**Radio-controlled four-wheeled mowing robot for orchards and slopes**

**Who and why**
- Fruit growers mow steep ground between trees, where a ride-on mower is unsafe.
- An integrator fits each robot to one grower's site and adds sensors.

**Mowing**
- At least 700 mm per pass, tyre tracks included
- Cutting height adjustable from 70 mm or lower to 180 mm or higher
- At least 1 m/s on level ground
- 48 V supply; 1.5 h at a mean load of 1,000 W

**Ground**
- Climbs 20°; stops and holds itself at 30°, even without power
- Leaves a row at right angles without turning its body
- Keeps all wheels down with one on a 40 mm root
- Clears 80 mm ridges at every cutting height
- The cutting unit's front edge takes a 250 N push at any point without bending
- Rain, wet grass, dust

**Size and load**
- Within 1,100 x 1,100 mm, driving along a row or at right angles to it, and 800 mm high, without added sensors
- 110 kg, so that four people can lift it
- Carries 10 kg of sensors on top

**Safety and sight**
- Blade tips no faster than 70 m/s
- Emergency stop on top, to ISO 13850; lost radio also stops it
- Forward video for the driver, protected from branches that press with 200 N
- Lights and obstacle sensing on all four sides

**Business**
- 30 a year
- Works cost below €15,000; special tooling below €5,000 in all
- The integrator's fitter reaches battery and electrics from above with hand tools

---

**What the slope and the trees ask**

I start with mass, because the slope multiplies it. The brief wants 110 kg, but my tally is 62 kg of body and battery, 21 kg of cutting deck and 43 kg of forks and wheels: 126 kg. With 10 kg of sensors I size the drives for 136 kg.

At 20° gravity pulls with 136 x 9.81 x sin 20° = 456 N. Grass drag at a tenth of the weight on the ground adds 125 N. On a 145 mm wheel radius that is 581 x 0.145 / 4 = 21 N·m per wheel. Holding at 30° takes 667 x 0.145 / 4 = 24 N·m on average, and more at the lower wheels.

Leaving a row at right angles decides the running gear. Fixed wheels that skid can't do it, and they tear turf. So each wheel steers ±95° about a vertical axis through its own centre. A chain from the body would have to follow that turn, so the motor goes into the hub.

**Three rotors between four turning wheels**

One large rotor is the simple answer. At the 1,100 mm limit the steering axes stand 405 mm from the centre lines, 573 mm from the middle. A turning tyre takes 145 mm of that and leaves a radius of 428 mm. The tyres' outer faces are then at about 453 mm, so uncut strips remain under them.

I use three rotors on one deck, 260 mm apart across the machine. Their blades reach 136 mm, so they cut 2 x (260 + 136) = 792 mm, just past the tyres. In one row the circles would overlap and the blades would meet. With the middle rotor 106 mm ahead, the circles clear each other by about 7 mm and the swaths overlap by 12 mm. The steering axes can then sit at 345 mm, and a turning tyre passes the side skirts with 18 mm to spare.

Each rotor has its own 600 W motor at 4,400 rpm, which saves belts in the grass. As the blades swing, their corners reach 137 mm at most, so the tips run at 461 rad/s x 0.137 m = 63 m/s. Each disc carries two swinging blades of wear steel. A 52 g blade pulls on its M10 shoulder bolt with 0.052 x 461² x 0.092 = 1.0 kN.

**Raising the deck, and letting it give way**

A self-locking 750 N screw actuator lifts the deck, about 205 N, by 150 mm. Links at the corners would need room where the wheels swing, so two 20 mm rods guide the deck through the body floor. The actuator's lower pin runs in a slot, and a ridge can push the lowered deck up by 40 mm.

The hard case is the 250 N push on an outer front tooth, 430 mm off centre, with the deck down. The rods stand 280 mm apart, so the nearer one takes 250 x (0.5 + 430/280) = 510 N. Its lever to the guide is 369 mm: 188 N·m on a section modulus of 759 mm³, or 248 MPa. Hardened shaft carries that: even its soft core yields above 300 MPa.

**Fork, steering and hub**

A one-sided wheel arm would be lighter, but it twists under every load. I put a fork over the wheel: a milled crown, four 16 mm rods and two sliders that clamp the axle. Four springs give 9.3 N/mm per corner, with 20 mm of travel up and 14 mm down. A 40 mm root under one wheel twists each corner by 10 mm and changes its spring load by 93 N of about 224 N.

Turning a standing tyre takes roughly 334 N x 0.8 x 0.035 m = 9 N·m, and perhaps twice that at a lower corner. A 100 W servo with a 50:1 reducer and a 24:60 gear pair gives 30 N·m rated. Setting the motor beside the axis keeps the kingpin hollow for the wheel cable. Two tapered roller bearings 70 mm apart carry it: a side force of 380 N at the ground, about what a heavily loaded lower wheel can grip, loads the lower one with 380 x 448 / 70 = 2.4 kN, against a static rating above 40 kN.

In the hub, a 5.8 N·m motor drives a 4.4:1 planetary set: 24 N·m rated after losses, 55 peak. At 480°/s the robot does 8.4 rad/s x 0.145 m = 1.2 m/s. A spring-applied 10 N·m brake acts ahead of the gears and holds 44 N·m at the wheel without power.

**An octagonal body, made without moulds**

The arms leave along the diagonals. An octagon 800 mm across flats gives each a flat face to stand on, and its rings need only one length and mitre. The frame is welded 30 x 30 mm S235 tube, 2 mm thick below and 1.5 mm above.

Thirty a year and €5,000 of tooling settle the processes. The skin is 5052 aluminium, laser-cut and folded. Wheel covers and sensor seats are printed in PA12, since one mould could use up the allowance. Steering cases, crowns and sliders are milled from 6061, because castings would still need their bearing and rod seats machined. Only the three deck dishes need mandrels, for spinning. Skirts are rolled wear steel. Motors (for hubs and blades only their stators and rotors), hub gears, bearings, brakes, actuator, drivers and battery are bought.

**Cables and the stop chain**

The 48 V, 40 Ah battery lies across the front bay. Each wheel cable runs down its kingpin, through the crown and along a groove in the axle under the bearing. The deck cable hangs in a loop with 375 mm free. With the deck down its ends are 279 mm apart, so it stays slack.

The stop button opens a safety relay. The lift loses power at once, blades and wheels brake electrically, and one second later the contactor opens and the springs close the wheel brakes. Lost radio or 30° of tilt starts the same stop.

**Building and servicing it**

Frame first, then guides, actuator, floor and panels. The steering modules are built on the bench and bolted up from below. The deck rises into its guides, which are screwed tight only once the rods have centred them. Forks, wheels, electrics and battery follow. Eight screws free the lid; the cables of its stop button and antenna are then unplugged.

**Check against the brief**

The changes asked for below are not yet in the model that follows. The stronger brakes, the higher wheel covers, the sealing in the deck and the sums still owed hold up its release; the lifting weight and the place of the blade drivers wait for the buyer's answers.

- Cutting width: met, 792 mm. The front tyres press the grass down before the side blades reach it; the finish is to be tested.
- Cutting height: met, 60 to 210 mm.
- Speed: met, 1.2 m/s.
- Run time: met on capacity, 1,920 Wh / 1,000 W = 1.9 h. The real mowing load is to be tested.
- 20° climb: 21 of 24 N·m on average. The lower wheels may need more when the upper ones slip, so their motors' heating has to be worked out and a long climb tested.
- 30° hold: missed. I estimate 43 N·m at each lower wheel facing downhill, against 44. That leaves too little to spare, so the brakes must grow to 13 N·m, which holds 13 x 4.4 = 57 N·m at the wheel, within the 60 N·m of its gears. Their room in the hub and the gears' load in a sudden stop have to be worked out, and the hold then tested.
- Right-angle exit: met, ±95°.
- 40 mm root: met on level ground, with 10 mm of the 14 mm droop. On a 20° slope even a centre of gravity at axle height would take 456 x 145 / (2 x 690) = 48 N off each upper fork's springs, or 5 mm, where 4 mm of droop is left. A fork on its stop doesn't yet lift its wheel, so the wheel loads there have to be worked out; if a wheel lifts, the forks need more travel.
- 80 mm ridge: the skirt can rise to 91 mm at the lowest setting. Whether its upright teeth ride up or dig in is to be tested; if they dig in, they need sloped runners. The wheel covers hang at 83 mm, only 3 mm clear before the tyres flatten, so their lower edges must be raised.
- 250 N push: to be tested. The rods hold by calculation; for the bridges that isn't shown. The weak spots are the skirt's teeth, the 2 mm dish rims behind them and the rods' feet in the deck plate. The bending of all these must be calculated first. The wheels can push with 4 x 24 / 0.145 = 660 N, and harder at peak torque, so the driver must stop at a stump.
- Size: met, 980 x 924 mm straight, 980 mm wide with the wheels across, 724 mm high.
- Mass: missed, about 126 kg. That is the price of three rotors and four steered drives. Each handle takes 309 N, to be confirmed with its supplier. For lifting, the lid and the battery must come out, which leaves 126 - 2 - 16 = 108 kg before the stronger brakes are added; will that do for the buyer?
- 10 kg on top: to be tested. Over the upper cross tube the 1.5 mm lid sags 2 mm and rests; elsewhere the sheet carries alone, and its sag is still to be calculated. The integrator has to drill the lid for his sensors.
- Tip speed: met, 63 m/s.
- Emergency stop and radio loss: provided; stopping times and ISO 13850 to be tested.
- Video: a camera under three steel hoops. Their tubes aren't shown to take 200 N: pushed from ahead, one leg alone would reach 200 x 90 / 75 = 240 MPa, where S235 yields at 235. How the legs share the push has to be worked out; their feet in the 3 mm shelf are to be tested. They guard it from above and the sides, but alone they would leave its lens open to a blow from straight ahead. So a clear 4 mm polycarbonate pane stands 16 mm in front of the lens, screwed to two lugs on the shelf and backed at the top by the inner hoop. A push of 200 N midway between screws and hoop bends it with 200 x 74 / 4 = 3,700 N·mm on 224 mm³, or 17 MPa, where polycarbonate yields at about 60. It too has to take 200 N in a test. The hoops don't cover the camera's last 19 mm: a branch thinner than the 31 mm between outer hoop and body can still reach its housing there, so that has to take 200 N in a test as well.
- Lights and sensing: fitted, two marker lamps and two ultrasonic sensors per side, with headlamps front and rear. What the sensors detect among grass and branches is to be tested.
- Weather: the body's seals and gaskets are in place; to be tested. The deck's electrics sit behind open vents, and only the drivers are potted: junction box and plugs need sealing.
- Access: met for the battery and the electrics in the body, from above with hex keys and a spanner. Missed for the three blade drivers and their fused junction box: they sit in the deck, under the body. Moving them up would hang three motor cables in the deck's loop; does the buyer want that, or may they stay?
- Cost and tooling: not costed; both totals are due before release. Folded sheet, printed covers, milled blocks and stock drives serve them.

One more point stays open: the steering has no brake, so without power a knock can turn a wheel. Unless a sum shows that the parked robot still holds then, the steering motors need brakes.

design.py (build123d, millimetres) builds the pieces and their assembly, and ends with product, the parts list, where each made piece names the folder of its shop programs. Its other words: bodies: what moves as one, the first standing still; joins: how the copies of a body hold; joints: a tree, each at 0 in the pose drawn; stops: copies that meet at the end of a range; couples: gears, screws, belts and cables; rolls: how it runs on the floor; springs: their two ends; cables: drawn only; order: each copy with the way it comes from, and how far; show: about six seconds of the product at work; along: threaded on before the wire is fixed; carries: the load of its use; yearly: how many are made in a year; spec: the ratings, loads, sizes and flows of such a product; drives: what moves each axis; tools: tool points with their payload; tolerances: datums, sizes and fits that matter, by piece. Part 1 of 4:

FILE: design.py
"""Radio-controlled mowing robot: four steered, sprung and braked hub wheels, three rotors on a floating deck. The front is -x."""
from collections import namedtuple
from math import acos, atan2, cos, degrees, hypot, pi, radians, sin, sqrt, tan

from build123d import *


Drilling = namedtuple("Drilling", "at along d depth kind", defaults=["plain"])  # plain, flat, ream, tap, tap through
PITCH = {3: 0.5, 4: 0.7, 5: 0.8, 6: 1, 8: 1.25, 10: 1.5}
CLEAR = {3: 3.4, 4: 4.5, 5: 5.5, 6: 6.6, 8: 9, 10: 11}
UP, DOWN = (0, 0, 1), (0, 0, -1)
FIT, TIGHT = 0.02, 0.01  # the step of press and slip fits, and a k5 seat under a turning inner ring


def polar(r, angle, centre=(0, 0)):
    return centre[0] + r * cos(radians(angle)), centre[1] + r * sin(radians(angle))


def circle_of(r, count, first=0, centre=(0, 0)):
    return [polar(r, first + k * 360 / count, centre) for k in range(count)]


def corners_of(x, y):
    return [(-x, -y), (x, -y), (x, y), (-x, y)]


def turned_by(point, angle):
    return polar(hypot(*point), degrees(atan2(point[1], point[0])) + angle)


def pattern(points, z, along, d, depth, kind="plain"):
    return [Drilling((*p, z), along, d, depth, kind) for p in points]


# ---- Body: a regular octagon
BODY_R, BODY_Z0, BODY_Z1, PANEL_T = 400, 410, 690, 1.5
HALF_SIDE = tan(radians(22.5))
WING_END = 44  # the gap behind each arm
WING_SCREWS, WINDOW_SCREW_Z = (97, 147), 521
WINDOW_AT, WINDOW_Z, WINDOW_SIZE, PANE_SIZE, PANE_Z, PANE_T = 122, 475, (28, 38), (68, 80), 490, 3
LID_T, LID_LIP, LID_GAP = 1.5, 13, 0.5
GASKET_T, GASKET_ROOM, GASKET_EDGES = 3, 2, (5, 12)  # foam, drawn free, inboard of the screws
GASKET_Z = BODY_Z1 - LID_T - GASKET_ROOM
HANDLE_X, HANDLE_Z, HANDLE_HOLES, HANDLE_PIVOT, HANDLE_HANG = 102, 472, (24, 13), (7, 2), 35
STOP_AT, ANTENNA_AT = (-20, -320), (70, -280)
ISOLATOR_Y, CHARGE_Y, REAR_Z = -90, 90, 570
TIE_SCREWS, WING_WASHER = [(y, 540) for y in (-125, 0, 125)], (16, 4.3, 1)  # in the front panel, and under one screw of the left panel
PANEL_SLOT, SKIN_HOLE, COVERED_HOLE = (6.5, CLEAR[4]), 5, 6  # they take up the scatter of the welded frame

# ---- Frame of 30 x 30 tube
TUBE, TUBE_WALL, THIN_WALL, TUBE_R, PAINT_ROOM = 30, 2, 1.5, 3, 0.2
RIVET_NUTS, RIVET_NUT_HEAD = {4: (6, 10), 6: (9, 14)}, 9  # blind rivet nuts: diameter and length by thread
RIVET_NUT_D = RIVET_NUTS[4][0]
RING_R = BODY_R - PANEL_T - PAINT_ROOM - TUBE / 2
FLOOR_T, FLOOR_TOP = 2, 415
FLOOR_Z = FLOOR_TOP - FLOOR_T
RING_Z = (FLOOR_TOP + TUBE / 2, GASKET_Z - TUBE / 2)
RING_LENGTH, CROSS_LENGTH, POST_LENGTH = 2 * RING_R * HALF_SIDE, 2 * RING_R - TUBE, RING_Z[1] - RING_Z[0] - TUBE
RING_SCREW, CROSS_X, CROSS_SCREW = 85, 65, 230
RING_HOLES = ([Drilling((s * t, TUBE / 2, 0), (0, -1, 0), RIVET_NUT_D, TUBE_WALL) for s in (-1, 1) for t in WING_SCREWS]
              + pattern([(-RING_SCREW, 0), (RING_SCREW, 0)], -TUBE / 2, UP, RIVET_NUT_D, TUBE_WALL))
TOP_RING_HOLES = [Drilling((s * WING_SCREWS[1], TUBE / 2, 0), (0, -1, 0), RIVET_NUT_D, THIN_WALL) for s in (-1, 1)] + pattern([(0, 0)], TUBE / 2, DOWN, RIVET_NUT_D, THIN_WALL)
CROSS_HOLES = pattern([(-CROSS_SCREW, 0), (CROSS_SCREW, 0)], -TUBE / 2, UP, RIVET_NUT_D, TUBE_WALL)
BRACKET_W, BRACKET_H, BRACKET_T, BRACKET_Z = 64, 48, 4, FLOOR_TOP + TUBE  # behind each handle and each end of the guard
BRACKET_WINDOW = (32, 26, 6, (0, 27))
BRACKET_HOLES = pattern([(x, HANDLE_Z - BRACKET_Z + z) for x, z in corners_of(*HANDLE_HOLES)], BRACKET_T, DOWN, 4, BRACKET_T, "tap through")
POST_HOLES = pattern([(0, 0)], TUBE / 2, DOWN, 4, THIN_WALL)  # weld vent
TOP_CROSS_HOLES = pattern([(CROSS_SCREW, 0)], -TUBE / 2, UP, 4, THIN_WALL)  # weld vent
PAD_T, PAD_U, PAD_HALF, PAD_NOTCH, PAD_WINDOW = 8, (-160, -90), 57, 8, (28, 52, 7, (-138, 0))
PAD_SCREWS, PAD_DOWELS = [(u, v) for u in (-105, -148) for v in (-42, 42)], [(-127, -44), (-127, 44)]
PAD_SEAL, PAD_SEAL_T = (50, 146, 4, (-144.6, 0)), 2  # foam over the notch in the floor, up to the ring

# ---- Corners: u runs outward along the arm from the steering axis
AXIS_XY = 345
ARM_R = AXIS_XY * sqrt(2)
NOSE_R, COVER_Z0, COVER_Z1, COVER_T, COVER_LIP, LIP_R, ROOF_SLOPE = 62, 375, 674, 1.5, 3, 45, 6
COVER_BACK, COVER_INNER, LID_NOTCH = BODY_R - ARM_R, NOSE_R - COVER_T, (3, BODY_Z1 - LID_LIP - 1)
EYE_ANGLE, LAMP_Z, LAMP_SIZE, LAMP_SEAT, LAMP_SCREW = 45, 464, (36, 82), 53, 36
SONAR_Z, SONAR_D, SONAR_SEAT, SONAR_BODY = 549, 29, 58, 20
SPOT_Z, SPOT_D, SPOT_SEAT, SPOT_BODY = 615, 39, 52, 28
SENSOR_BACK, LAMP_LEAD_Z, LUG, LUG_Z, COVER_SCREWS = 46, 481, (16, 12), 640, [(-36, -52), (-36, 52)]
LUG_V, LUG_HOLES = COVER_INNER - LUG[0] / 2, [Drilling((0, 0, 0), UP, 4, LUG[1], "tap through")]
ROOF_SEAL, ROOF_SEAL_T = (6, 2 * COVER_INNER - 1, 0, (COVER_BACK + LID_NOTCH[0] + 0.4, 0)), 6  # foam between roof and lid, drawn free

# ---- Steering, 50:1 reducer and 24:60 gears
STEER, STEER_STOP = 95, 100  # the controller's limit, and where the gear's pin meets the end of its groove
MODULE, GEAR_TEETH, PINION_TEETH, BACKLASH, MESH_ANGLE = 1.5, 60, 24, 0.1, 153
MOTOR_AT = polar(MODULE * (GEAR_TEETH + PINION_TEETH) / 2, MESH_ANGLE)
TAPER_BORE, TAPER_D, TAPER_W, TAPER_Z, TAPER_SHOULDER = 30, 55, 17, (369, 439), 48  # 32006 X
TAPER_SEAT = TAPER_D - 2 * FIT
CONE_SHOULDER, PRELOAD_SHIM = 36, (42, 30.2, 1)  # the shoulders clear the cages; DIN 988 shims, 0.1 to 2 in all, set the preload
CASE_R, CASE_BOSS_D, CASE_Z0, CASE_UNDER, CASE_TAIL, CASE_STEP, CASE_CORNER = 58, 76, 361, COVER_Z0 + COVER_LIP, 389, -92, 8
CASE_TOP = FLOOR_TOP - PAD_T
GEAR_ROOM, GEAR_FLOOR, PINION_ROOM, PINION_FLOOR = 96, 389, 44, 384
TAIL_POCKET, TAIL_FLOOR = (48, 66, 7, (-131, 0)), CASE_TOP - 4
CAP_T, CAP_BACK, CAP_BOSS_D = 12, -86, 65
CAP_TOP, CAP_BOSS_TOP = CASE_TOP + CAP_T, TAPER_Z[1] + TAPER_W
CAP_SCREWS, CAP_DOWELS = [(53, 0), (-14, 51.5), (-26, -50), (-76, -48), (-77, -14)], [polar(53, 45), (-58, -44)]
REDUCER_PILOT, REDUCER_SCREWS = 40, circle_of(26, 4, 45, MOTOR_AT)  # size 60 planetary reducer: four M5 on 52
STOP_R, STOP_PIN, STOP_GROOVE, STOP_DEPTH = 33, 8, 9, 6
ENCODER_ANGLE, ENCODER_R, ENCODER_SCREW, ENCODER_Z = 215, 42, 12, 466
ENCODER_SCREWS = [turned_by((ENCODER_R, s * ENCODER_SCREW), ENCODER_ANGLE) for s in (-1, 1)]
ENCODER_RING, ENCODER_FLAT = (46, 25, 10), 12  # a set screw on the flat clocks the ring
GEAR_Z, GEAR_HUB, GEAR_HUB_D, PINION_Z, PINION_BORE = (390.5, 405.5), (TAPER_Z[0] + TAPER_W, 409), 42, (390, 406), 14
GEAR_KEY, GEAR_KEY_Z, GEAR_KEY_FLOOR, GEAR_KEYWAY, PINION_KEY, PINION_KEYWAY = (8, 7, 18), 398.5, 11, 18.3, 5, 9.3  # DIN 6885
HEAD_D, HEAD_Z, SEAL_LAND, KINGPIN_BORE, KINGPIN_TOP, CABLE_SLOT = 54, (338, 360), 40, 18, 480, (9, 16)
HEAD_SCREWS, KINGPIN_THREAD = circle_of(19, 4, 45), CAP_BOSS_TOP - 2
PAD_HOLES = pattern(PAD_SCREWS, CASE_TOP, UP, 8, PAD_T, "tap through") + pattern(PAD_DOWELS, CASE_TOP, UP, 6 + FIT, PAD_T, "ream")
CASE_HOLES = (pattern(CAP_SCREWS, CASE_TOP, DOWN, 5, 10, "tap") + pattern(PAD_SCREWS, CASE_TOP, DOWN, CLEAR[8], 19) + pattern(COVER_SCREWS, CASE_UNDER, UP, 4, 9, "tap")
              + pattern(CAP_DOWELS, CASE_UNDER, UP, 5 - FIT, 30, "ream") + pattern(PAD_DOWELS, CASE_TAIL, UP, 6 - FIT, 19, "ream"))
CAP_HOLES = (pattern(CAP_SCREWS + REDUCER_SCREWS, CASE_TOP, UP, CLEAR[5], CAP_T + 1) + pattern(REDUCER_SCREWS, CASE_TOP, UP, 9.5, 5.5, "flat")
             + pattern(CAP_DOWELS, CAP_TOP, DOWN, 5 + FIT, CAP_T + 1, "ream") + pattern(ENCODER_SCREWS, CASE_TOP, UP, 4, CAP_T, "tap through"))
HEAD_HOLES = pattern(HEAD_SCREWS, HEAD_Z[0], UP, 8, 11, "tap")
GEAR_HOLES = (pattern([polar(STOP_R, a) for a in (45, 135)], GEAR_Z[1], DOWN, STOP_PIN - FIT, 17, "ream")
              + pattern([polar(31, a) for a in (0, 90, 180, 225, 270, 315)], GEAR_Z[1], DOWN, 16, 17))
# Turned outlines are (radius, z), with a chamfer as a third figure
KINGPIN_OUT = [(HEAD_D / 2, HEAD_Z[0], 0.5), (HEAD_D / 2, HEAD_Z[1], 0.5), (SEAL_LAND / 2, HEAD_Z[1]), (SEAL_LAND / 2, TAPER_Z[0], 1),
               ((TAPER_BORE + TIGHT) / 2, TAPER_Z[0]), ((TAPER_BORE + TIGHT) / 2, GEAR_HUB[0]), ((TAPER_BORE - FIT) / 2, GEAR_HUB[0] + 1),
               ((TAPER_BORE - FIT) / 2, ENCODER_Z, 1.2), (ENCODER_RING[1] / 2 - FIT, ENCODER_Z), (ENCODER_RING[1] / 2 - FIT, KINGPIN_TOP, 0.5)]
KINGPIN_IN = [(KINGPIN_BORE / 2, HEAD_Z[0]), (KINGPIN_BORE / 2, KINGPIN_TOP)]
GEAR_TIP, PINION_TIP = MODULE * (GEAR_TEETH + 2) / 2, MODULE * (PINION_TEETH + 2) / 2
GEAR_OUT = [(CONE_SHOULDER / 2, GEAR_HUB[0], 0.5), (CONE_SHOULDER / 2, GEAR_Z[0]), (GEAR_TIP, GEAR_Z[0]), (GEAR_TIP, GEAR_Z[1]), (GEAR_HUB_D / 2, GEAR_Z[1]), (GEAR_HUB_D / 2, GEAR_HUB[1], 0.5)]
GEAR_IN = [(TAPER_BORE / 2, z, 0.5) for z in GEAR_HUB]
PINION_OUT, PINION_IN = [(PINION_TIP, z) for z in PINION_Z], [(PINION_BORE / 2, z, 0.5) for z in PINION_Z]
SPACER_OUT, SPACER_IN = [[(d / 2, z, 0.5) for z in (GEAR_HUB[1] + PRELOAD_SHIM[2], TAPER_Z[1])] for d in (CONE_SHOULDER, TAPER_BORE + 0.2)]

# ---- Forks: +y is outboard
AXLE_Z, DROOP, BUMP = 145, 14, 20  # at full bump the tread stays 8 under the crown
ROD_X, ROD_Y, ROD_D, ROD_BORE, ROD_Z = 19, 90, 16, 6.8, (148, 334)
RODS, ROD_SEAT = corners_of(ROD_X, ROD_Y), ROD_D + FIT
ROD_OUT, ROD_IN = [(ROD_D / 2, z, 0.8) for z in ROD_Z], [(ROD_BORE / 2, z) for z in ROD_Z]
CROWN_SIZE, CROWN_Z, CROWN_CORNER, CROWN_PAD, CROWN_BOSS = (68, 210), (318, 330), 12, (64, 340), (22, 343)
CROWN_REGISTER, CROWN_CABLE, CROWN_CABLE_D = HEAD_D + 3 * FIT, (0, -60), 18  # the wheel lead's plug, 14 across, passes here and through the kingpin
CROWN_HOLES = (pattern(HEAD_SCREWS + RODS, CROWN_Z[0], UP, CLEAR[8], 26) + pattern(HEAD_SCREWS, CROWN_Z[0], UP, 14, 8.5, "flat")
               + pattern([CROWN_CABLE], CROWN_Z[0], UP, CROWN_CABLE_D, 14))
SLIDER_SIZE, SLIDER_Z, SLIDER_CORNER, STOP_BORE = (78, 26), (112, 214), 3, 20.5
GUIDE_D, GUIDE_BORE, GUIDE_Z, BUSH_L = 22, 17, (164, 284), 20  # a tube inside each spring, with a bush at each end
BUSH_WALL, BUSH_PRESS, BUSH_PLAY = {16: 1, 20: 1.5}, 2 * FIT, 0.1  # ISO 3547; the play is what is left once the bush is pressed in
BUSH_D = ROD_D + 2 * BUSH_WALL[ROD_D]
GUIDE_OUT = [(GUIDE_D / 2 + FIT, GUIDE_Z[0], 0.5), (GUIDE_D / 2 + FIT, SLIDER_Z[1]), (GUIDE_D / 2 - 0.1, SLIDER_Z[1] + 1), (GUIDE_D / 2 - 0.1, GUIDE_Z[1], 0.5)]
AXLE_FLATS, AXLE_THREAD, DROPOUT = 10, 14, 10.2  # scooter axle, M14 x 1.5
DROPOUT_TOP = AXLE_Z + AXLE_THREAD / 2
TORQUE_PLATE, TORQUE_PLATE_T, TORQUE_PLATE_Y = (22, 46, 4), 4, ROD_Y + SLIDER_SIZE[1] / 2 - 3.5  # sunk in the slider, it takes the axle's torque and shuts its slot
TORQUE_POCKET = (TORQUE_PLATE[0] + 0.3, TORQUE_PLATE[1] + 0.3, 3.5, (0, AXLE_Z))
SPRING_D, SPRING_WIRE, SPRING_COILS, SPRING_FREE, SPRING_L = 30, 2.8, 13, 128, CROWN_Z[0] - SLIDER_Z[1]
BUFFER_D, BUFFER_BORE, BUFFER_L = 22, 15.5, CROWN_Z[0] - GUIDE_Z[1] - BUMP
SHIELD_R, SHIELD_TOP, SHIELD_TOP_W, SHIELD_Y, SHIELD_WALL, SHIELD_SCREWS = 62, 347, 76, (75, 115), 2, [(33, 148), (33, 200)]
SLEEVE_D, SLEEVE_BORE, SLEEVE_Y = 6, 4.3, ROD_Y + SLIDER_SIZE[1] / 2
ROD_HOLES = [Drilling((0, 0, ROD_Z[1]), DOWN, 8, 18, "tap"), Drilling((0, 0, ROD_Z[0]), UP, 8, 13, "tap")]
SLIDER_ENDS = [(-ROD_X, 0), (ROD_X, 0)]
SLIDER_TAPS = [Drilling((x, SLIDER_SIZE[1] / 2, z), (0, -1, 0), 4, 10, "tap") for x, z in SHIELD_SCREWS]


def bush_seats(d, bore, foot, top):
    """The bore of a guide, with a seat for a bush at each end."""
    return [(d / 2, foot, 0.3), (d / 2, foot + BUSH_L), (bore / 2, foot + BUSH_L), (bore / 2, top - BUSH_L), (d / 2, top - BUSH_L), (d / 2, top, 0.3)]


GUIDE_IN = bush_seats(BUSH_D, GUIDE_BORE, *GUIDE_Z)

# ---- Hub wheels: z is the axle, +z inboard
TYRE_R, TYRE_W, TREAD, KNOBS, BEAD_R, BEAD_HALF, FLANGE_R = AXLE_Z, 96, 7, 24, 82.5, 36, 91  # 6.5 inch bead seat
BARREL_HALF, BARREL_R, HUB_BOLT_R, WELL_R, WELL_HALF = 26, 70.5, 75.5, 74.5, 11
HUB_DOME, HUB_FACE, HUB_CHANNEL, HUB_WALL_R = 38, 41, 31, 80
HUB_SPIGOT, HUB_ROOM_R, HUB_ROOM, HUB_BOSS_R, HUB_BOSS_TOP, HUB_MOUTH = 23, 67, 35, 26, 53, 30
VALVE_ANGLE, VALVE_Z, VALVE_STEM, VALVE_SLOT, VALVE_FLOOR, VALVE_HOLE = 30, (7.5, 52), 6, 6.5, 4, 8  # bent Schrader valve, 7.7 over its thread
WHEEL_BEARING, WHEEL_BEARING_Z = (20, 42, 12), 38  # 6004
HUB_BOLTS = circle_of(HUB_BOLT_R, 6)
BARREL_OUT, BARREL_IN = [(BEAD_R, s * BARREL_HALF, 0.5) for s in (-1, 1)], [(BARREL_R, s * BARREL_HALF, 0.5) for s in (-1, 1)]
BARREL_HOLES = pattern(HUB_BOLTS, BARREL_HALF, DOWN, 4, 9, "tap") + pattern(HUB_BOLTS, -BARREL_HALF, UP, 4, 9, "tap")
HUB_SEAT, HUB_SEAT_FLOOR, SPIGOT_R = WHEEL_BEARING[1] - FIT, WHEEL_BEARING_Z + WHEEL_BEARING[2], BARREL_R - 1.5 * FIT
HUB_COVER_OUT = [(SPIGOT_R, HUB_SPIGOT, 0.5), (SPIGOT_R, BARREL_HALF), (BEAD_R, BARREL_HALF, 0.5), (BEAD_R, BEAD_HALF), (FLANGE_R, BEAD_HALF, 1), (FLANGE_R, HUB_FACE, 1),
                 (HUB_BOSS_R, HUB_FACE), (HUB_BOSS_R, HUB_BOSS_TOP, 1)]
HUB_COVER_IN = [(HUB_ROOM_R, HUB_SPIGOT), (HUB_ROOM_R, HUB_ROOM), (HUB_SEAT / 2, HUB_ROOM, 0.5), (HUB_SEAT / 2, HUB_SEAT_FLOOR), (HUB_MOUTH / 2, HUB_SEAT_FLOOR), (HUB_MOUTH / 2, HUB_BOSS_TOP)]
HUB_RECESSES = [(HUB_BOSS_R + 2, HUB_WALL_R, HUB_FACE, HUB_DOME), (BARREL_R, HUB_WALL_R, HUB_DOME, HUB_CHANNEL)]  # radii, mouth, floor
HUB_COVER_HOLES = [hole for points, d in ((HUB_BOLTS, CLEAR[4]), ([polar(HUB_BOLT_R, VALVE_ANGLE)], VALVE_HOLE)) for hole in pattern(points, HUB_CHANNEL, DOWN, d, HUB_CHANNEL - BARREL_HALF + 0.5)]

# ---- Inside the hub: an outer rotor drives the sun, the planet carrier is keyed to the axle, and the ring gear turns the barrel
SUN_TEETH, PLANET_TEETH, RING_TEETH = 30, 51, 132  # module 1, so that these are the pitch diameters too
PLANET_HUB, PLANET_Z, SUN_FLANGE, SUN_HUB_D, SUN_FLATS = (-37, -20), (-19, -9), (-8, -3), 40, 36
RING_LUGS, RING_LUG_W, RING_LUG_R, RING_LUG_Z = (30, 150, 270), 8, 76.5, -14
SUN_BEARING, SUN_BEARING_Z = (20, 32, 7), (-5, 2)  # 6804
STATOR_R, STATOR_Z, STATOR_HUB, STATOR_WEB, STATOR_BORE, STATOR_SLOTS = 61, (10, 28), (12, 30), 25, 25, (53, 27, 7, 13)  # slots: radius, count, width, depth
AIR_GAP, MAGNET_R, BELL_R, BELL_WEB, BELL_END = 0.5, 66, 69, 0, 21.5
BELL_SCREWS, BRAKE_SCREWS = circle_of(27, 3), circle_of(31, 3, 30)
BELL_OUT = [(BELL_R, SUN_FLANGE[1], 0.5), (BELL_R, BELL_END, 0.5)]
BELL_IN = [(SUN_HUB_D / 2 + FIT, SUN_FLANGE[1], 0.5), (SUN_HUB_D / 2 + FIT, BELL_WEB), (MAGNET_R - 2, BELL_WEB), (MAGNET_R - 2, STATOR_Z[0]), (MAGNET_R, STATOR_Z[0]), (MAGNET_R, BELL_END, 0.5)]
BELL_HOLES = [hole for points, d in ((BELL_SCREWS, CLEAR[4]), (circle_of(48, 6, 30), 20)) for hole in pattern(points, SUN_FLANGE[1], UP, d, BELL_WEB - SUN_FLANGE[1] + 1)]
BRAKE_D, BRAKE_Z, BRAKE_DISC_D, BRAKE_DISC_Z = 82, (4, STATOR_WEB), 72, (6, 8.5)
WHEEL_SHIM = (28, 20.2, WHEEL_BEARING_Z + PLANET_HUB[0] - 0.1)  # DIN 988, chosen to leave 0.1 of end play
AXLE_HALF, AXLE_THREADED, AXLE_SHOULDER, AXLE_COLLAR = 112, 99, ROD_Y - SLIDER_SIZE[1] / 2, SUN_BEARING_Z[1] + SUN_BEARING[2]
AXLE_SEAT, AXLE_JOURNAL, AXLE_COLLAR_D = STATOR_BORE + 2 * FIT, WHEEL_BEARING[0] - FIT, 27
AXLE_KEY, AXLE_KEY_Z, AXLE_KEY_FLOOR, AXLE_GROOVE, AXLE_GROOVE_Z, AXLE_GROOVE_FLOOR = (8, 7, 18), 22, 8.5, 7, (26, AXLE_THREADED - 1), 3
PLANET_KEY, PLANET_KEY_Z, PLANET_KEY_FLOOR = (6, 6, 16), sum(PLANET_HUB) / 2, 6.5  # two, DIN 6885
AXLE_END = [(AXLE_JOURNAL / 2, AXLE_SHOULDER, 0.5), (AXLE_THREAD / 2, AXLE_SHOULDER), (AXLE_THREAD / 2, AXLE_HALF, 1.2)]
AXLE_OUT = ([(p[0], -p[1], *p[2:]) for p in AXLE_END[::-1]]
            + [(AXLE_JOURNAL / 2, AXLE_COLLAR), (11.5, AXLE_COLLAR), (11.5, AXLE_COLLAR + 1), (AXLE_COLLAR_D / 2, AXLE_COLLAR + 1), (AXLE_COLLAR_D / 2, STATOR_HUB[0]),
               (AXLE_SEAT / 2, STATOR_HUB[0]), (AXLE_SEAT / 2, WHEEL_BEARING_Z, 0.5), (AXLE_JOURNAL / 2, WHEEL_BEARING_Z)] + AXLE_END)

# ---- Deck
LIFT, FLOAT = 150, 40
DISH_R, DISH_T, DISH_TOP, DISH_CONE, DISH_EDGE, DISH_RIM, DISH_BLENDS = 190, 2, 320, 45, 309, 280, (60, 16)
SIDE_Y, DISH_GAP, DISH_HOLE = 260, 3, 62
CENTRE_X, CENTRE_R = -106, 162  # so far ahead that the blade circles clear each other by 7, while their swaths overlap by 12
ROTORS = [(0, -SIDE_Y), (CENTRE_X, 0), (0, SIDE_Y)]
SKIRT_Z, SKIRT_SCREW_Z, SKIRT_HOLE = (201, 294), 287, 5
TOOTH_ROOT, GULLET_MOUTH, GULLET_W, GULLET_R = 270, 55, 26, 10
SIDE_PITCH, FRONT_PITCH = 17.5, 20.5  # degrees from tooth to tooth
SIDE_RIM = [270 + 39 * k for k in range(-4, 5)]  # holes for a left or a right skirt
Skirt = namedtuple("Skirt", "r t start end screws gullets")  # inner radius, thickness, and degrees about its dish
SIDE_SKIRT = Skirt(DISH_R, 2, 150, 433, SIDE_RIM[1:], [237 - SIDE_PITCH * k for k in range(5)])
FRONT_SKIRT = Skirt(CENTRE_R, 3, 113, 247, [180 + FRONT_PITCH * k for k in range(-3, 4)], [180 + FRONT_PITCH * (k - 2.5) for k in range(6)])  # a screw over each tooth
REAR_SKIRT = Skirt(CENTRE_R, 2, -23, 23, [-17, 0, 17], [])
CARRIER_HALF, CARRIER_NOSE, CARRIER_T, CARRIER_WALL, CARRIER_H, CARRIER_LID_T = (105, 345), (-215, 95), 5, 2, 75, 1
CARRIER_Z = DISH_TOP + CARRIER_T
CARRIER_TOP = CARRIER_Z + CARRIER_H
END_BAR, END_SCREWS, VENT_X, VENT_Z, VENT_SIZE = (150, 10, 30), [(x, z) for z in (6, 24) for x in (-58, 0, 58)], (-75, -25, 25, 75), 56, (44, 18)
WALL_SCREWS = [(y, z) for y in (-334, 334) for z in (20, 57)]  # in the carrier's front
PILLARS, PILLAR_STUD, NOSE_BOLTS = corners_of(85, 322) + [(-185, -70), (-185, 70), (70, 0)], 7, [(-204, -25), (-204, 25)]

# ---- Lift
LIFT_RODS, LIFT_ROD_D, LIFT_ROD_BORE, LIFT_ROD_L = [(0, -140), (0, 140)], 20, 8.6, 355
LIFT_ROD_OUT, LIFT_ROD_IN = [(LIFT_ROD_D / 2, 0, 0.5), (LIFT_ROD_D / 2, LIFT_ROD_L, 1.5)], [(LIFT_ROD_BORE / 2, z) for z in (0, LIFT_ROD_L)]
LIFT_WASHER = (30, 10.5, 2.5)  # ISO 7093
BRIDGE_SIZE, BRIDGE_T, BRIDGE_Z = (2 * CROSS_X, 60), 8, FLOOR_TOP + TUBE
LIFT_GUIDE_D, LIFT_GUIDE_Z, LIFT_FLANGE_D, LIFT_FLANGE_Z = 32, (420, 530), 54, (BRIDGE_Z + BRIDGE_T, BRIDGE_Z + BRIDGE_T + 8)
LIFT_BUSH_D, LIFT_GUIDE_BORE, BUSHING_SCREWS = LIFT_ROD_D + 2 * BUSH_WALL[LIFT_ROD_D], 21, circle_of(21.5, 4, 45)
LIFT_GUIDE_OUT = [(LIFT_GUIDE_D / 2, LIFT_GUIDE_Z[0], 1), (LIFT_GUIDE_D / 2, LIFT_FLANGE_Z[0]), *[(LIFT_FLANGE_D / 2, z, 0.5) for z in LIFT_FLANGE_Z],
                  (LIFT_GUIDE_D / 2, LIFT_FLANGE_Z[1]), (LIFT_GUIDE_D / 2, LIFT_GUIDE_Z[1], 1)]
LIFT_GUIDE_IN = bush_seats(LIFT_BUSH_D, LIFT_GUIDE_BORE, *LIFT_GUIDE_Z)
LIFT_GUIDE_HOLES = pattern(BUSHING_SCREWS, LIFT_FLANGE_Z[1], DOWN, CLEAR[5], 9)
BRIDGE_HOLES = pattern(BUSHING_SCREWS, BRIDGE_Z + BRIDGE_T, DOWN, 5, BRIDGE_T, "tap through")
ACTUATOR_X, ACTUATOR_D, RAM_D, ACTUATOR_MOTOR_Y, ACTUATOR_CLOSED, LIFT_PIN = 30, 30, 20, 39, 255, 8
CLEVIS, CLEVIS_WALL, CLEVIS_PIN = (30, 30, 36), 4, 24  # length, width, height
CLEVIS_EYE = [Drilling((0, -CLEVIS[1] / 2, CLEVIS_PIN), (0, 1, 0), LIFT_PIN + 0.2, CLEVIS[1] + 1)]
PIN_Z = [RING_Z[1] - TUBE / 2 - CLEVIS_PIN - drop for drop in (ACTUATOR_CLOSED, 0)]
HANGER, HANGER_WALL, HANGER_R, HANGER_SLOT, CLEVIS_SCREW = (30, 56, 80), 3, 4, LIFT_PIN + 0.5, 18  # the lower clevis, of 80 x 30 tube: the deck hangs at the top of its slots
HANGER_SLOT_Z = PIN_Z[0] - CARRIER_Z - FLOAT / 2
HANGER_HOLES = (pattern([(0, -CLEVIS_SCREW), (0, CLEVIS_SCREW)], 0, UP, RIVET_NUTS[6][0], HANGER_WALL + 1) + pattern([(0, 0)], HANGER[2], DOWN, RAM_D + 1, HANGER_WALL + 1))
CLEVIS_SCREWS = [(ACTUATOR_X, s * CLEVIS_SCREW) for s in (-1, 1)]
LIFT_ROD_HOLES = [Drilling((0, 0, 0), UP, 10, 21, "tap")]
GROMMET_WALL, GROMMET_GRIP = 2, 0.2
END_BAR_HOLES = [Drilling((x, END_BAR[1] / 2, z - END_BAR[2] / 2), (0, -1, 0), 4, END_BAR[1], "tap through") for x, z in END_SCREWS]

# ---- Blade motors and blades
LOWER_BEARING, UPPER_BEARING, LOWER_Z, UPPER_Z = (20, 47, 14), (15, 35, 11), 278, 373  # 6204, 6202
NOSE_D, MOTOR_FLANGE, MOTOR_D, MOTOR_BORE, MOTOR_TOP, MOTOR_STACK, MOTOR_LEAD_Z = 58, (124, 10), 100, 84, 376, (336, 364), 368.5
LOWER_SEAT, UPPER_SEAT = LOWER_BEARING[1] + FIT, UPPER_BEARING[1] + FIT  # the lower ring is bonded, the upper one slides under a wave washer
STATOR_SEAT = MOTOR_BORE - 0.09  # the stator is shrunk in, and stays tight when hot
WAVE_WASHER, WAVE_ROOM, WAVE_Z = (34.5, 29, 0.4), 1.5, UPPER_Z + UPPER_BEARING[2]
MOTOR_BOLTS, MOTOR_CAP_SCREWS, MOTOR_CAP_T = circle_of(55, 4, 45), circle_of(46, 4, 45), 6
HOUSING_OUT = [(NOSE_D / 2, LOWER_Z - 3, 0.5), (NOSE_D / 2, CARRIER_Z), (MOTOR_FLANGE[0] / 2, CARRIER_Z, 0.5), (MOTOR_FLANGE[0] / 2, CARRIER_Z + MOTOR_FLANGE[1], 0.5),
               (MOTOR_D / 2, CARRIER_Z + MOTOR_FLANGE[1]), (MOTOR_D / 2, MOTOR_TOP, 0.5)]
HOUSING_IN = [(17, LOWER_Z - 3), (17, LOWER_Z), (LOWER_SEAT / 2, LOWER_Z), (LOWER_SEAT / 2, LOWER_Z + 15, 0.5), (25, LOWER_Z + 15), (25, CARRIER_Z + 4),
              (40, CARRIER_Z + 4), (40, MOTOR_STACK[0]), (STATOR_SEAT / 2, MOTOR_STACK[0]), (STATOR_SEAT / 2, MOTOR_TOP, 0.5)]
HOUSING_HOLES = (pattern(MOTOR_BOLTS, CARRIER_Z, UP, 6, MOTOR_FLANGE[1], "tap through") + pattern(MOTOR_CAP_SCREWS, MOTOR_TOP, DOWN, 4, 8, "tap")
                 + [Drilling((MOTOR_D / 2, 0, MOTOR_LEAD_Z), (-1, 0, 0), 7, 10)])
MOTOR_CAP_OUT = [(STATOR_SEAT / 2 - FIT, UPPER_Z, 0.5), (STATOR_SEAT / 2 - FIT, MOTOR_TOP), (MOTOR_D / 2, MOTOR_TOP, 0.5), (MOTOR_D / 2, MOTOR_TOP + MOTOR_CAP_T, 0.5),
                 (23, MOTOR_TOP + MOTOR_CAP_T), (23, 390, 1)]
MOTOR_CAP_IN = [(UPPER_SEAT / 2, UPPER_Z, 0.5), (UPPER_SEAT / 2, WAVE_Z + WAVE_ROOM), (12.5, WAVE_Z + WAVE_ROOM), (12.5, 387)]
MOTOR_CAP_HOLES = pattern(MOTOR_CAP_SCREWS, MOTOR_TOP + MOTOR_CAP_T, DOWN, CLEAR[4], MOTOR_CAP_T + 1)
DISC_D, DISC_T, DISC_Z, PIVOT_R, DISC_SCREWS = 150, 3, 214, 60, [(0, -21), (0, 21)]
PIVOT_D, PIVOT_HEAD, PIVOT_THREAD, PIVOT_L, PIVOT_WASHER = 18, 28, 10, 19, (20, 10.5, 2)  # the plain start of the shank fits the disc
HUB_Z, ROTOR_SEAT, SPINDLE_END, SPINDLE_WASHER = DISC_Z + DISC_T, 25, DISC_Z + 0.5, (24, 8.4, 2)  # the spindle's end centres the disc
HUB_JOURNAL, LOWER_JOURNAL, UPPER_JOURNAL = LOWER_BEARING[0] - FIT, LOWER_BEARING[0] + TIGHT, UPPER_BEARING[0] + TIGHT
DISC_HOLES = pattern([(0, 0)], HUB_Z, DOWN, LOWER_BEARING[0], DISC_T, "ream") + pattern(circle_of(PIVOT_R, 2), HUB_Z, DOWN, PIVOT_THREAD + FIT, DISC_T, "ream")
SPINDLE_OUT = [(HUB_JOURNAL / 2, SPINDLE_END, 0.5), (HUB_JOURNAL / 2, LOWER_Z - 1), (LOWER_JOURNAL / 2, LOWER_Z), (LOWER_JOURNAL / 2, LOWER_Z + LOWER_BEARING[2]),
               (ROTOR_SEAT / 2, LOWER_Z + LOWER_BEARING[2], 0.5), (ROTOR_SEAT / 2, UPPER_Z, 2), (UPPER_JOURNAL / 2, UPPER_Z), (UPPER_JOURNAL / 2, UPPER_Z + UPPER_BEARING[2], 0.5)]
SPINDLE_HOLES = [Drilling((0, 0, SPINDLE_END), UP, 8, 20, "tap")]
SPINDLE_KEY, SPINDLE_KEY_Z, SPINDLE_KEY_FLOOR, HUB_KEYWAY = (6, 6, 20), 258, 6.5, 12.8  # DIN 6885
BLADE_HUB_OUT = [(30, HUB_Z, 0.5), (30, HUB_Z + 10, 0.5), (18, HUB_Z + 10), (18, LOWER_Z - 5, 0.5), (16, LOWER_Z - 5), (16, LOWER_Z, 0.5)]
BLADE_HUB_IN = [(LOWER_BEARING[0] / 2, z, 0.5) for z in (HUB_Z, LOWER_Z)]
BLADE_HUB_HOLES = pattern(DISC_SCREWS, HUB_Z, UP, 6, 10, "tap through")
BLADE_L, BLADE_W, BLADE_T, BLADE_EYE, BLADE_PLAY, BLADE_EDGE, BLADE_BEVEL = 75, 32, 3, PIVOT_D + 0.5, 0.3, 50, 25
BLADE_RPM = 4400  # 63 m/s at the tips

# ---- Front guard
SHELF_X, SHELF_HALF, SHELF_Z, SHELF_T, SHELF_TAB = (-476, -408), 220, 427, 3, (135, 467)
SHELF_SCREWS = [(s * HANDLE_X + t * HANDLE_HOLES[0], HANDLE_Z - HANDLE_HOLES[1]) for s, t in corners_of(1, 1)]
HOOP_D, HOOP_WALL, HOOP_RISE, HOOP_BEND = 10, 1.5, 90, 70
HOOPS = {"Inner hoop": (-464, 100), "Middle hoop": (-450, 155), "Outer hoop": (-436, 208)}  # x, half width
CAMERA_X, CAMERA_SCREW = -430, 15  # two M4 in its foot
VISOR_X, VISOR_SIZE, VISOR_T = HOOPS["Inner hoop"][0] - HOOP_D / 2 - 0.5, (84, 92), 4  # the camera's pane: pushed, it rests on the inner hoop
VISOR_LUG, VISOR_SCREWS = (16, 30, 4), [(-34, 16), (34, 16)]  # the camera passes between the lugs

# ---- Battery and electrics
BATTERY, BATTERY_X, BATTERY_PAD_T, BATTERY_PAD_W, BATTERY_RISE = (200, 400, 170), -210, 6, 12, 4  # the straps squeeze the foam by a third
BATTERY_PAD_CORNER, BATTERY_HANDLE_Y, POLE_H, TONGUE_T = 65, 165, 10, 3
BATTERY_POLES = {"plus": (60, -40), "minus": (60, 40)}  # M8
CHOCK_W, CHOCK_H, CHOCK_FOOT, CHOCK_SCREWS = 50, 16, 22, [(-16, 13), (16, 13)]
CHOCKS = [Pos(BATTERY_X + 10, 0) * Rot(0, 0, a) * Pos(0, BATTERY[1] / 2 + 1) for a in (180, 0)]
STRAP_Y, STRAP_W, STRAP_T, STRAP_HALF, STRAP_END, STRAP_SCREW = 110, 30, 2, BATTERY[0] / 2 + 4, 125, 117
STRAP_RISE, STRAP_HOLES = BATTERY_RISE + BATTERY[2], pattern([(-STRAP_SCREW, 0), (STRAP_SCREW, 0)], STRAP_T, DOWN, CLEAR[4], STRAP_T)
Unit = namedtuple("Unit", "length width height places")  # places: x, y, angle; an ear with an M4 screw at each end
EAR, EAR_T = 6, 4
UNITS = {"Corner driver": Unit(100, 76, 36, [(x, y, 90 if y > 0 else -90) for x, y in corners_of(122, 275)]), "Converter": Unit(74, 74, 32, [(135, -155, 90)]),
         "Fuse block": Unit(150, 84, 36, [(135, 0, 90)]), "Safety relay": Unit(80, 45, 70, [(135, 155, 90)]), "Contactor": Unit(64, 64, 70, [(245, -140, 90)]),
         "Auxiliary fuse": Unit(40, 20, 26, [(192, -150, 90)]), "Receiver": Unit(44, 28, 14, [(215, 170, 90)]), "Tilt sensor": Unit(40, 36, 18, [(235, -40, 90)])}
DECK_CABLE_D, DECK_GLAND, DECK_GLAND_D, DECK_SOCKET, DECK_SOCKET_D, DECK_SOCKET_ENDS = 14, (62, 20), 25, (310, -60), 30, (40, 25)  # the gland's place in the carrier's back; the socket's in the floor
DECK_LOOP_Z, DECK_LOOP_R, DECK_LOOP_ANGLE = 245, 5 * DECK_CABLE_D, 115  # the deck cable's service loop: its bottom, and the radius and bearing of its rise into the plug
DECK_UNITS = {"Blade driver": Unit(100, 56, 24, [(62, -145, -90), (-62, -135, 90), (62, 145, 90)]), "Deck junction": Unit(70, 44, 34, [(-5, DECK_GLAND[0], 0)])}
BOARD, BOARD_AT, BOARD_T, BOARD_Z, BOARD_SCREWS = (120, 90), (280, 70), 1.6, FLOOR_Z + 12, corners_of(55, 40) + [(0, -20), (0, 20)]
CLINCH_HOLE, STANDOFF_HOLE = 5.4, 4.2
BOARD_PLUGS = {"lift": (-40, 33), "supply": (-14, 33), "relay": (4, 33), "camera": (22, 33), "lift sense": (41, 33),
               "CAN 1": (-42, -35), "CAN 2": (-28, -35), "CAN 3": (-14, -35), "CAN 4": (0, -35), "CAN 5": (14, -35), "receiver": (28, -35), "tilt": (42, -35)}
CAMERA_CABLE, GLAND_HOLE = (-340, -140), 12.5


def ears(units):
    return [polar(s * (u.length / 2 + EAR), a, (x, y)) for u in units.values() for x, y, a in u.places for s in (-1, 1)]


FLOOR_SCREWS = [turned_by((RING_R, s * RING_SCREW), 45 * k) for k in range(8) for s in (-1, 1)] + corners_of(CROSS_X, CROSS_SCREW)
LID_SCREWS = circle_of(RING_R, 8)
STRAP_SCREWS = [(BATTERY_X + x, y) for x, y in corners_of(STRAP_SCREW, STRAP_Y)] + [tuple((chock * Pos(*p)).position)[:2] for chock in CHOCKS for p in CHOCK_SCREWS]
BOARD_POSTS = [(BOARD_AT[0] + x, BOARD_AT[1] + y) for x, y in BOARD_SCREWS]
FLOOR_NUTS = ears(UNITS) + STRAP_SCREWS
CARRIER_HOLES = pattern(ears(DECK_UNITS), CARRIER_Z, DOWN, 4, CARRIER_T, "tap through") + pattern(PILLARS, CARRIER_Z, DOWN, 5, CARRIER_T, "tap through")


def rim_holes(r, angles):
    return [Drilling((*polar(r, a), SKIRT_SCREW_Z), (*polar(-1, a), 0), CLEAR[4], DISH_T + 2) for a in angles]


def top_holes(points, d, rotor=(0, 0), depth=DISH_T + 1):
    return pattern([(x - rotor[0], y - rotor[1]) for x, y in points], DISH_TOP, DOWN, d, depth)


SIDE_DISH_HOLES = top_holes(MOTOR_BOLTS, CLEAR[6]) + top_holes(PILLARS[:2], CLEAR[6], ROTORS[0]) + top_holes(LIFT_RODS[:1], CLEAR[10], ROTORS[0]) + rim_holes(DISH_R, SIDE_RIM)
CENTRE_DISH_HOLES = (top_holes(MOTOR_BOLTS, CLEAR[6]) + top_holes(PILLARS[4:6] + NOSE_BOLTS, CLEAR[6], ROTORS[1]) + top_holes(CLEVIS_SCREWS, 13, ROTORS[1], 11)
                     + rim_holes(CENTRE_R, FRONT_SKIRT.screws + REAR_SKIRT.screws))


# ======== Features that the pieces share
CUT = Mode.SUBTRACT
ON_BASE = (Align.CENTER, Align.CENTER, Align.MIN)


def aim(at, way):
    return Plane(origin=at, z_dir=way).location


def outline(points):
    """A polygon; a third figure rounds that corner."""
    with BuildSketch() as shape:
        area = sum(a[0] * b[1] - a[1] * b[0] for a, b in zip(points, points[1:] + points[:1]))
        Polygon(*[p[:2] for p in (points if area > 0 else points[::-1])], align=None)
        for x, y, r in (p for p in points if len(p) > 2 and p[2]):
            fillet(shape.vertices().sort_by_distance((x, y, 0))[0], r)
    return shape.sketch


def plate(width, height, r=0, at=(0, 0)):
    with BuildSketch() as shape:
        with Locations(at):
            RectangleRounded(width, height, r) if r else Rectangle(width, height)
    return shape.sketch


def slot(length, width, at=(0, 0), angle=0):
    with BuildSketch() as shape:
        with Locations(at):
            SlotOverall(length, width, rotation=angle)
    return shape.sketch


def nosed(r, back, corner=0):
    """The plan of an arm: a half round on the steering axis, straight back to u = back."""
    with BuildSketch() as shape:
        add(outline([(0, -r), (0, r), (back, r, corner), (back, -r, corner)]))
        Circle(r)
    return shape.sketch


def bent(line, t, r):
    """The section of a sheet t thick along its middle line, with bends of inside radius r."""
    ways = [(Vector(*b) - Vector(*a)).normalized() for a, b in zip(line, line[1:])]
    sides = {1: [], -1: []}
    for p, before, after in zip(line, ways[:1] + ways, ways + ways[-1:]):
        mitre = Vector(-before.Y - after.Y, before.X + after.X) / (1 + before.dot(after))
        turn = before.cross(after).Z
        for s, side in sides.items():
            side.append((p[0] + s * mitre.X * t / 2, p[1] + s * mitre.Y * t / 2, 0 if abs(turn) < 1e-6 else r if s * turn > 0 else r + t))
    return outline(sides[1] + sides[-1][::-1])


def chamfered(points):
    """The outline with each corner that has a third figure cut off by so much."""
    out = []
    for before, p, after in zip(points[-1:] + points, points, points[1:] + points[:1]):
        for q in (before, after) if len(p) > 2 else ():
            f = p[2] / hypot(q[0] - p[0], q[1] - p[1])
            out.append((p[0] + (q[0] - p[0]) * f, p[1] + (q[1] - p[1]) * f))
        out += [p] * (len(p) == 2)
    return out


def slab(shape, start, end, mode=Mode.ADD, on=Plane.XY):
    extrude(on.offset(start) * shape, end - start, dir=on.z_dir, mode=mode)


def rounds(d, start, end, points=((0, 0),), mode=Mode.ADD, on=Plane.XY):
    with Locations(*[on.offset(start).location * Pos(*p) for p in points]):
        Cylinder(d / 2, end - start, align=ON_BASE, mode=mode)


def lathe(outside, inside=None, mode=Mode.ADD, at=Location()):
    inside = inside or [(0, outside[0][1]), (0, outside[-1][1])]
    section = Plane.XZ * outline(chamfered(list(outside) + list(inside)[::-1]))
    revolve(at * section, Axis.Z.located(at), mode=mode)


def seat(d, mouth, floor, at=(0, 0)):
    """A bore with a lead-in at its mouth."""
    lead = 0.5 if floor > mouth else -0.5
    lathe([(d / 2 + 0.5, mouth), (d / 2, mouth + lead), (d / 2, floor)], mode=CUT, at=Pos(*at))


def pilot(hole):
    """Diameter and depth of the drill ahead of a blind thread."""
    return round(hole.d - PITCH[hole.d] + 0.01, 1), hole.depth + 3 * PITCH[hole.d]


def drill(holes):
    for h in holes:
        if h.kind == "tap":
            d, depth = pilot(h)
            lathe([(h.d / 2, 0), (h.d / 2, h.depth), (d / 2, h.depth), (d / 2, depth)], [(0, 0), (0, depth + 0.18 * d)], CUT, aim(h.at, h.along))
    for size in {(h.d, h.depth) for h in holes if h.kind != "tap"}:
        with Locations(*[aim(h.at, h.along) for h in holes if h.kind != "tap" and (h.d, h.depth) == size]):
            Cylinder(size[0] / 2, size[1], align=ON_BASE, mode=CUT)


def hexagon(across_flats):
    return outline(circle_of(across_flats / sqrt(3), 6))


def octagon(r):
    return circle_of(r / cos(radians(22.5)), 8, 22.5)


def facing(angle, z=0):
    """An upright plane that looks outward at that angle: x runs round, y up."""
    return Plane(origin=(0, 0, z), x_dir=(*polar(1, angle + 90), 0), z_dir=(*polar(1, angle), 0))


def gear_outline(teeth):
    """Involute teeth of 20 degrees, the first on +x."""
    pitch = MODULE * teeth / 2
    base, tip, root = pitch * cos(radians(20)), pitch + MODULE, pitch - 1.25 * MODULE
    involute = lambda r: tan(acos(base / r)) - acos(base / r)
    half = lambda r: degrees((pi * MODULE / 2 - BACKLASH) / 2 / pitch + involute(pitch) - involute(max(r, base)))
    edges = []
    for a in (k * 360 / teeth for k in range(teeth)):
        rise = [polar(r, a - half(r)) for r in (root, pitch - MODULE / 3, tip)]
        fall = [polar(r, a + half(r)) for r in (tip, pitch - MODULE / 3, root)]
        land = [rise[2], polar(tip, a), fall[0]]
        gap = [fall[2], polar(root, a + 180 / teeth), polar(root, a + 360 / teeth - half(root))]
        edges += [Edge.make_three_point_arc(*arc) for arc in (rise, land, fall, gap)]
    return Face(Wire(edges))


def tube_section(wall=TUBE_WALL):
    with BuildSketch() as shape:
        RectangleRounded(TUBE, TUBE, TUBE_R)
        RectangleRounded(TUBE - 2 * wall, TUBE - 2 * wall, TUBE_R - wall, mode=CUT)
    return shape.sketch


# ======== Frame
def mitred_tube(wall, holes):
    with BuildPart() as tube:
        slab(tube_section(wall), -RING_LENGTH, RING_LENGTH, on=Plane.YZ)
        mitres = [(s * (RING_LENGTH / 2 + y * HALF_SIDE), y) for s, y in corners_of(1, TUBE)]
        slab(outline(mitres), -TUBE, TUBE, Mode.INTERSECT)
        drill(holes)
    return tube.part


def make_ring_tube():
    return mitred_tube(TUBE_WALL, RING_HOLES)


def make_top_ring_tube():
    return mitred_tube(THIN_WALL, TOP_RING_HOLES)


def make_frame_bracket():
    half = BRACKET_W / 2
    with BuildPart() as bracket:
        slab(outline([(-half, 0), (half, 0), (half, BRACKET_H, 6), (-half, BRACKET_H, 6)]), 0, BRACKET_T)
        slab(plate(*BRACKET_WINDOW), 0, BRACKET_T, CUT)
        drill(BRACKET_HOLES)
    return bracket.part


def make_cross_tube():
    with BuildPart() as tube:
        slab(tube_section(), -CROSS_LENGTH / 2, CROSS_LENGTH / 2, on=Plane.YZ)
        drill(CROSS_HOLES)
    return tube.part


def make_top_cross_tube():
    with BuildPart() as tube:
        slab(tube_section(THIN_WALL), -CROSS_LENGTH / 2, CROSS_LENGTH / 2, on=Plane.YZ)
        drill(TOP_CROSS_HOLES)
    return tube.part


def make_post():
    with BuildPart() as tube:
        slab(tube_section(THIN_WALL), -POST_LENGTH / 2, POST_LENGTH / 2, on=Plane.YZ)
        drill(POST_HOLES)
    return tube.part


def make_corner_pad():
    with BuildPart() as pad:
        slab(plate(PAD_U[1] - PAD_U[0], 2 * PAD_HALF, 4, (sum(PAD_U) / 2, 0)), CASE_TOP, FLOOR_TOP)
        slab(plate(*PAD_WINDOW), CASE_TOP, FLOOR_TOP, CUT)
        drill(PAD_HOLES)
    return pad.part

def make_lift_bridge():
    with BuildPart() as bridge:
        slab(plate(*BRIDGE_SIZE, 6), BRIDGE_Z, BRIDGE_Z + BRIDGE_T)
        rounds(LIFT_GUIDE_D + 2, BRIDGE_Z, BRIDGE_Z + BRIDGE_T, mode=CUT)
        drill(BRIDGE_HOLES)
    return bridge.part


def make_upper_clevis():
    length, width, height = CLEVIS
    with BuildPart() as channel:
        slab(plate(length, width), 0, height)
        slab(plate(length, width - 2 * CLEVIS_WALL), CLEVIS_WALL, height, CUT)
        drill(CLEVIS_EYE)
    return channel.part


def hanger_slot():
    return slot(FLOAT + LIFT_PIN, HANGER_SLOT, (0, HANGER_SLOT_Z), 90)


def make_lower_clevis():
    width, length, height = HANGER
    with BuildPart() as tube:
        for inset, mode in ((0, Mode.ADD), (HANGER_WALL, CUT)):
            slab(plate(width - 2 * inset, height - 2 * inset, HANGER_R - inset, (0, height / 2)), -length / 2, length / 2, mode, Plane.XZ)
        slab(hanger_slot(), -width, width, CUT, Plane.YZ)
        drill(HANGER_HOLES)
    return tube.part


def make_lift_guide():
    with BuildPart() as guide:
        lathe(LIFT_GUIDE_OUT, LIFT_GUIDE_IN)
        drill(LIFT_GUIDE_HOLES)
    return guide.part


# ======== Body
def make_floor():
    z = (FLOOR_Z, FLOOR_TOP)
    with BuildPart() as floor:
        slab(outline(octagon(BODY_R - PANEL_T - 1)), *z)
        for angle in range(45, 360, 90):
            slab(Rot(0, 0, angle) * plate(200, 2 * (PAD_HALF + PAD_NOTCH), 2 * PAD_NOTCH, (ARM_R + PAD_U[0] - 3 + 100, 0)), *z, CUT)
        rounds(ACTUATOR_D + 2 * GROMMET_WALL, *z, [(ACTUATOR_X, 0)], CUT)
        rounds(LIFT_ROD_D + 2 * GROMMET_WALL, *z, LIFT_RODS, CUT)
        rounds(DECK_SOCKET_D + 0.5, *z, [DECK_SOCKET], CUT)
        rounds(GLAND_HOLE, *z, [CAMERA_CABLE], CUT)
        rounds(SKIN_HOLE, *z, FLOOR_SCREWS, CUT)
        rounds(CLINCH_HOLE, *z, FLOOR_NUTS, CUT)
        rounds(STANDOFF_HOLE, *z, BOARD_POSTS, CUT)
    return floor.part


def panel(holes):
    """One side of the octagon, facing +x, with half of each diagonal face as a wing. holes: diameter and places in the middle face."""
    middle, through = BODY_R - PANEL_T / 2, (BODY_R - PANEL_T - 1, BODY_R + 1)
    line = [turned_by((middle, WING_END), -45), (middle, -middle * HALF_SIDE), (middle, middle * HALF_SIDE), turned_by((middle, -WING_END), 45)]
    with BuildPart() as sheet:
        slab(bent(line, PANEL_T, PANEL_T), BODY_Z0, RING_Z[1] + TUBE / 2)
        for s in (-1, 1):
            wing = facing(-45 * s)
            rounds(CLEAR[4], *through, [(s * t, WINDOW_SCREW_Z) for t in WING_SCREWS], CUT, wing)
            for at in [(s * t, RING_Z[0]) for t in WING_SCREWS] + [(s * LUG_V, LUG_Z)]:
                slab(slot(*PANEL_SLOT, at), *through, CUT, wing)
            slab(plate(*WINDOW_SIZE, 2, (s * WINDOW_AT, WINDOW_Z)), *through, CUT, wing)
        for at in PANEL_SCREWS:
            slab(slot(*PANEL_SLOT, at), *through, CUT, facing(0))
        for d, points in holes:
            rounds(d, *through, points, CUT, facing(0))
    return sheet.part


PANEL_SCREWS = [(s * WING_SCREWS[1], z) for s in (-1, 1) for z in RING_Z]
HANDLE_SCREWS = [(s * HANDLE_X + x, HANDLE_Z + z) for s in (-1, 1) for x, z in corners_of(*HANDLE_HOLES)]


def make_side_panel():
    return panel([(COVERED_HOLE, HANDLE_SCREWS)])


def make_front_panel():
    return panel([(COVERED_HOLE, SHELF_SCREWS), (CLEAR[4], TIE_SCREWS)])


def make_rear_panel():
    return panel([(22.5, [(ISOLATOR_Y, REAR_Z), (CHARGE_Y, REAR_Z)])])


def make_window_pane():
    with BuildPart() as pane:
        slab(plate(*PANE_SIZE, 4), 0, PANE_T)
        rounds(CLEAR[4], 0, PANE_T, [(t - WINDOW_AT, WINDOW_SCREW_Z - PANE_Z) for t in WING_SCREWS], CUT)
    return pane.part


def make_lid():
    lip = BODY_R + LID_GAP + LID_T / 2
    flat, top = lip - 1.5 * LID_T, BODY_Z1 - LID_T / 2
    z = (BODY_Z1 - LID_T, BODY_Z1)
    with BuildPart() as lid:
        slab(outline(octagon(flat - 3)), *z)
        for angle in range(0, 360, 45):
            across = Plane(origin=(0, 0, 0), x_dir=(*polar(1, angle), 0), z_dir=(*polar(1, angle - 90), 0))
            half = (flat - 3) * HALF_SIDE
            slab(bent([(flat - 3, top), (lip, top), (lip, BODY_Z1 - LID_LIP)], LID_T, LID_T), -half, half, on=across)
        rounds(SKIN_HOLE, *z, LID_SCREWS, CUT)
        rounds(22.5, *z, [STOP_AT], CUT)
        rounds(12.5, *z, [ANTENNA_AT], CUT)
    return lid.part


def make_lid_gasket():
    z = (GASKET_Z, GASKET_Z + GASKET_T)
    with BuildPart() as gasket:
        slab(outline(octagon(RING_R - GASKET_EDGES[0])), *z)
        slab(outline(octagon(RING_R - GASKET_EDGES[1])), *z, CUT)
    return gasket.part


def make_pad_seal():
    with BuildPart() as seal:
        slab(plate(*PAD_SEAL), FLOOR_TOP, FLOOR_TOP + PAD_SEAL_T)
    return seal.part


def make_roof_seal():
    with BuildPart() as seal:
        slab(plate(*ROOF_SEAL), -COVER_T - ROOF_SEAL_T, -COVER_T)
    return seal.part


def roof_z(u):
    return COVER_Z1 + (NOSE_R - u) * tan(radians(ROOF_SLOPE))


def eye_openings(stretch=1):
    """The three openings of one eye, as they lie in the flat strip."""
    with BuildSketch() as shape:
        add(plate((LAMP_SIZE[0] + 1) * stretch, LAMP_SIZE[1], 2, (0, LAMP_Z)))
        for z, d in ((SONAR_Z, SONAR_D + 1), (SPOT_Z, SPOT_D + 1)):
            with Locations((0, z)):
                Circle(d / 2) if stretch == 1 else Ellipse(d / 2 * stretch, d / 2)
    return shape.sketch.faces().sort_by(Axis.Y)


def make_corner_cover():
    middle = NOSE_R - COVER_T / 2
    with BuildPart() as cover:
        slab(nosed(NOSE_R, COVER_BACK), COVER_Z0, BODY_Z1)
        slab(nosed(COVER_INNER, COVER_BACK - 1), COVER_Z0, BODY_Z1, CUT)
        slab(outline([(u, roof_z(u) + rise) for u, rise in ((70, 0), (70, 30), (-95, 30), (-95, 0))]), -NOSE_R, NOSE_R, CUT, Plane.XZ)
        slab(plate(2 * LID_NOTCH[0], 3 * NOSE_R, at=(COVER_BACK, 0)), LID_NOTCH[1], BODY_Z1, CUT)
        for s in (-1, 1):  # rolling turns the walls of the openings toward the axis
            for near, far in zip(*[[facing(s * EYE_ANGLE).offset(r) * face for face in eye_openings(1.025 * r / middle)] for r in (54, 64)]):
                loft([near, far], mode=CUT)
    return cover.part


def make_cover_roof():
    with BuildPart() as roof:
        slab(nosed(COVER_INNER, COVER_BACK + LID_NOTCH[0]), -COVER_T, 0)
    return roof.part


def make_cover_lip():
    with BuildPart() as lip:
        slab(nosed(COVER_INNER, COVER_BACK), COVER_Z0, CASE_UNDER)
        slab(nosed(LIP_R, COVER_BACK - 1), COVER_Z0, CASE_UNDER, CUT)
        rounds(CLEAR[4], COVER_Z0, CASE_UNDER, COVER_SCREWS, CUT)
    return lip.part


def make_cover_lug():
    with BuildPart() as lug:
        slab(plate(LUG[0], LUG[0]), 0, LUG[1])
        drill(LUG_HOLES)
    return lug.part
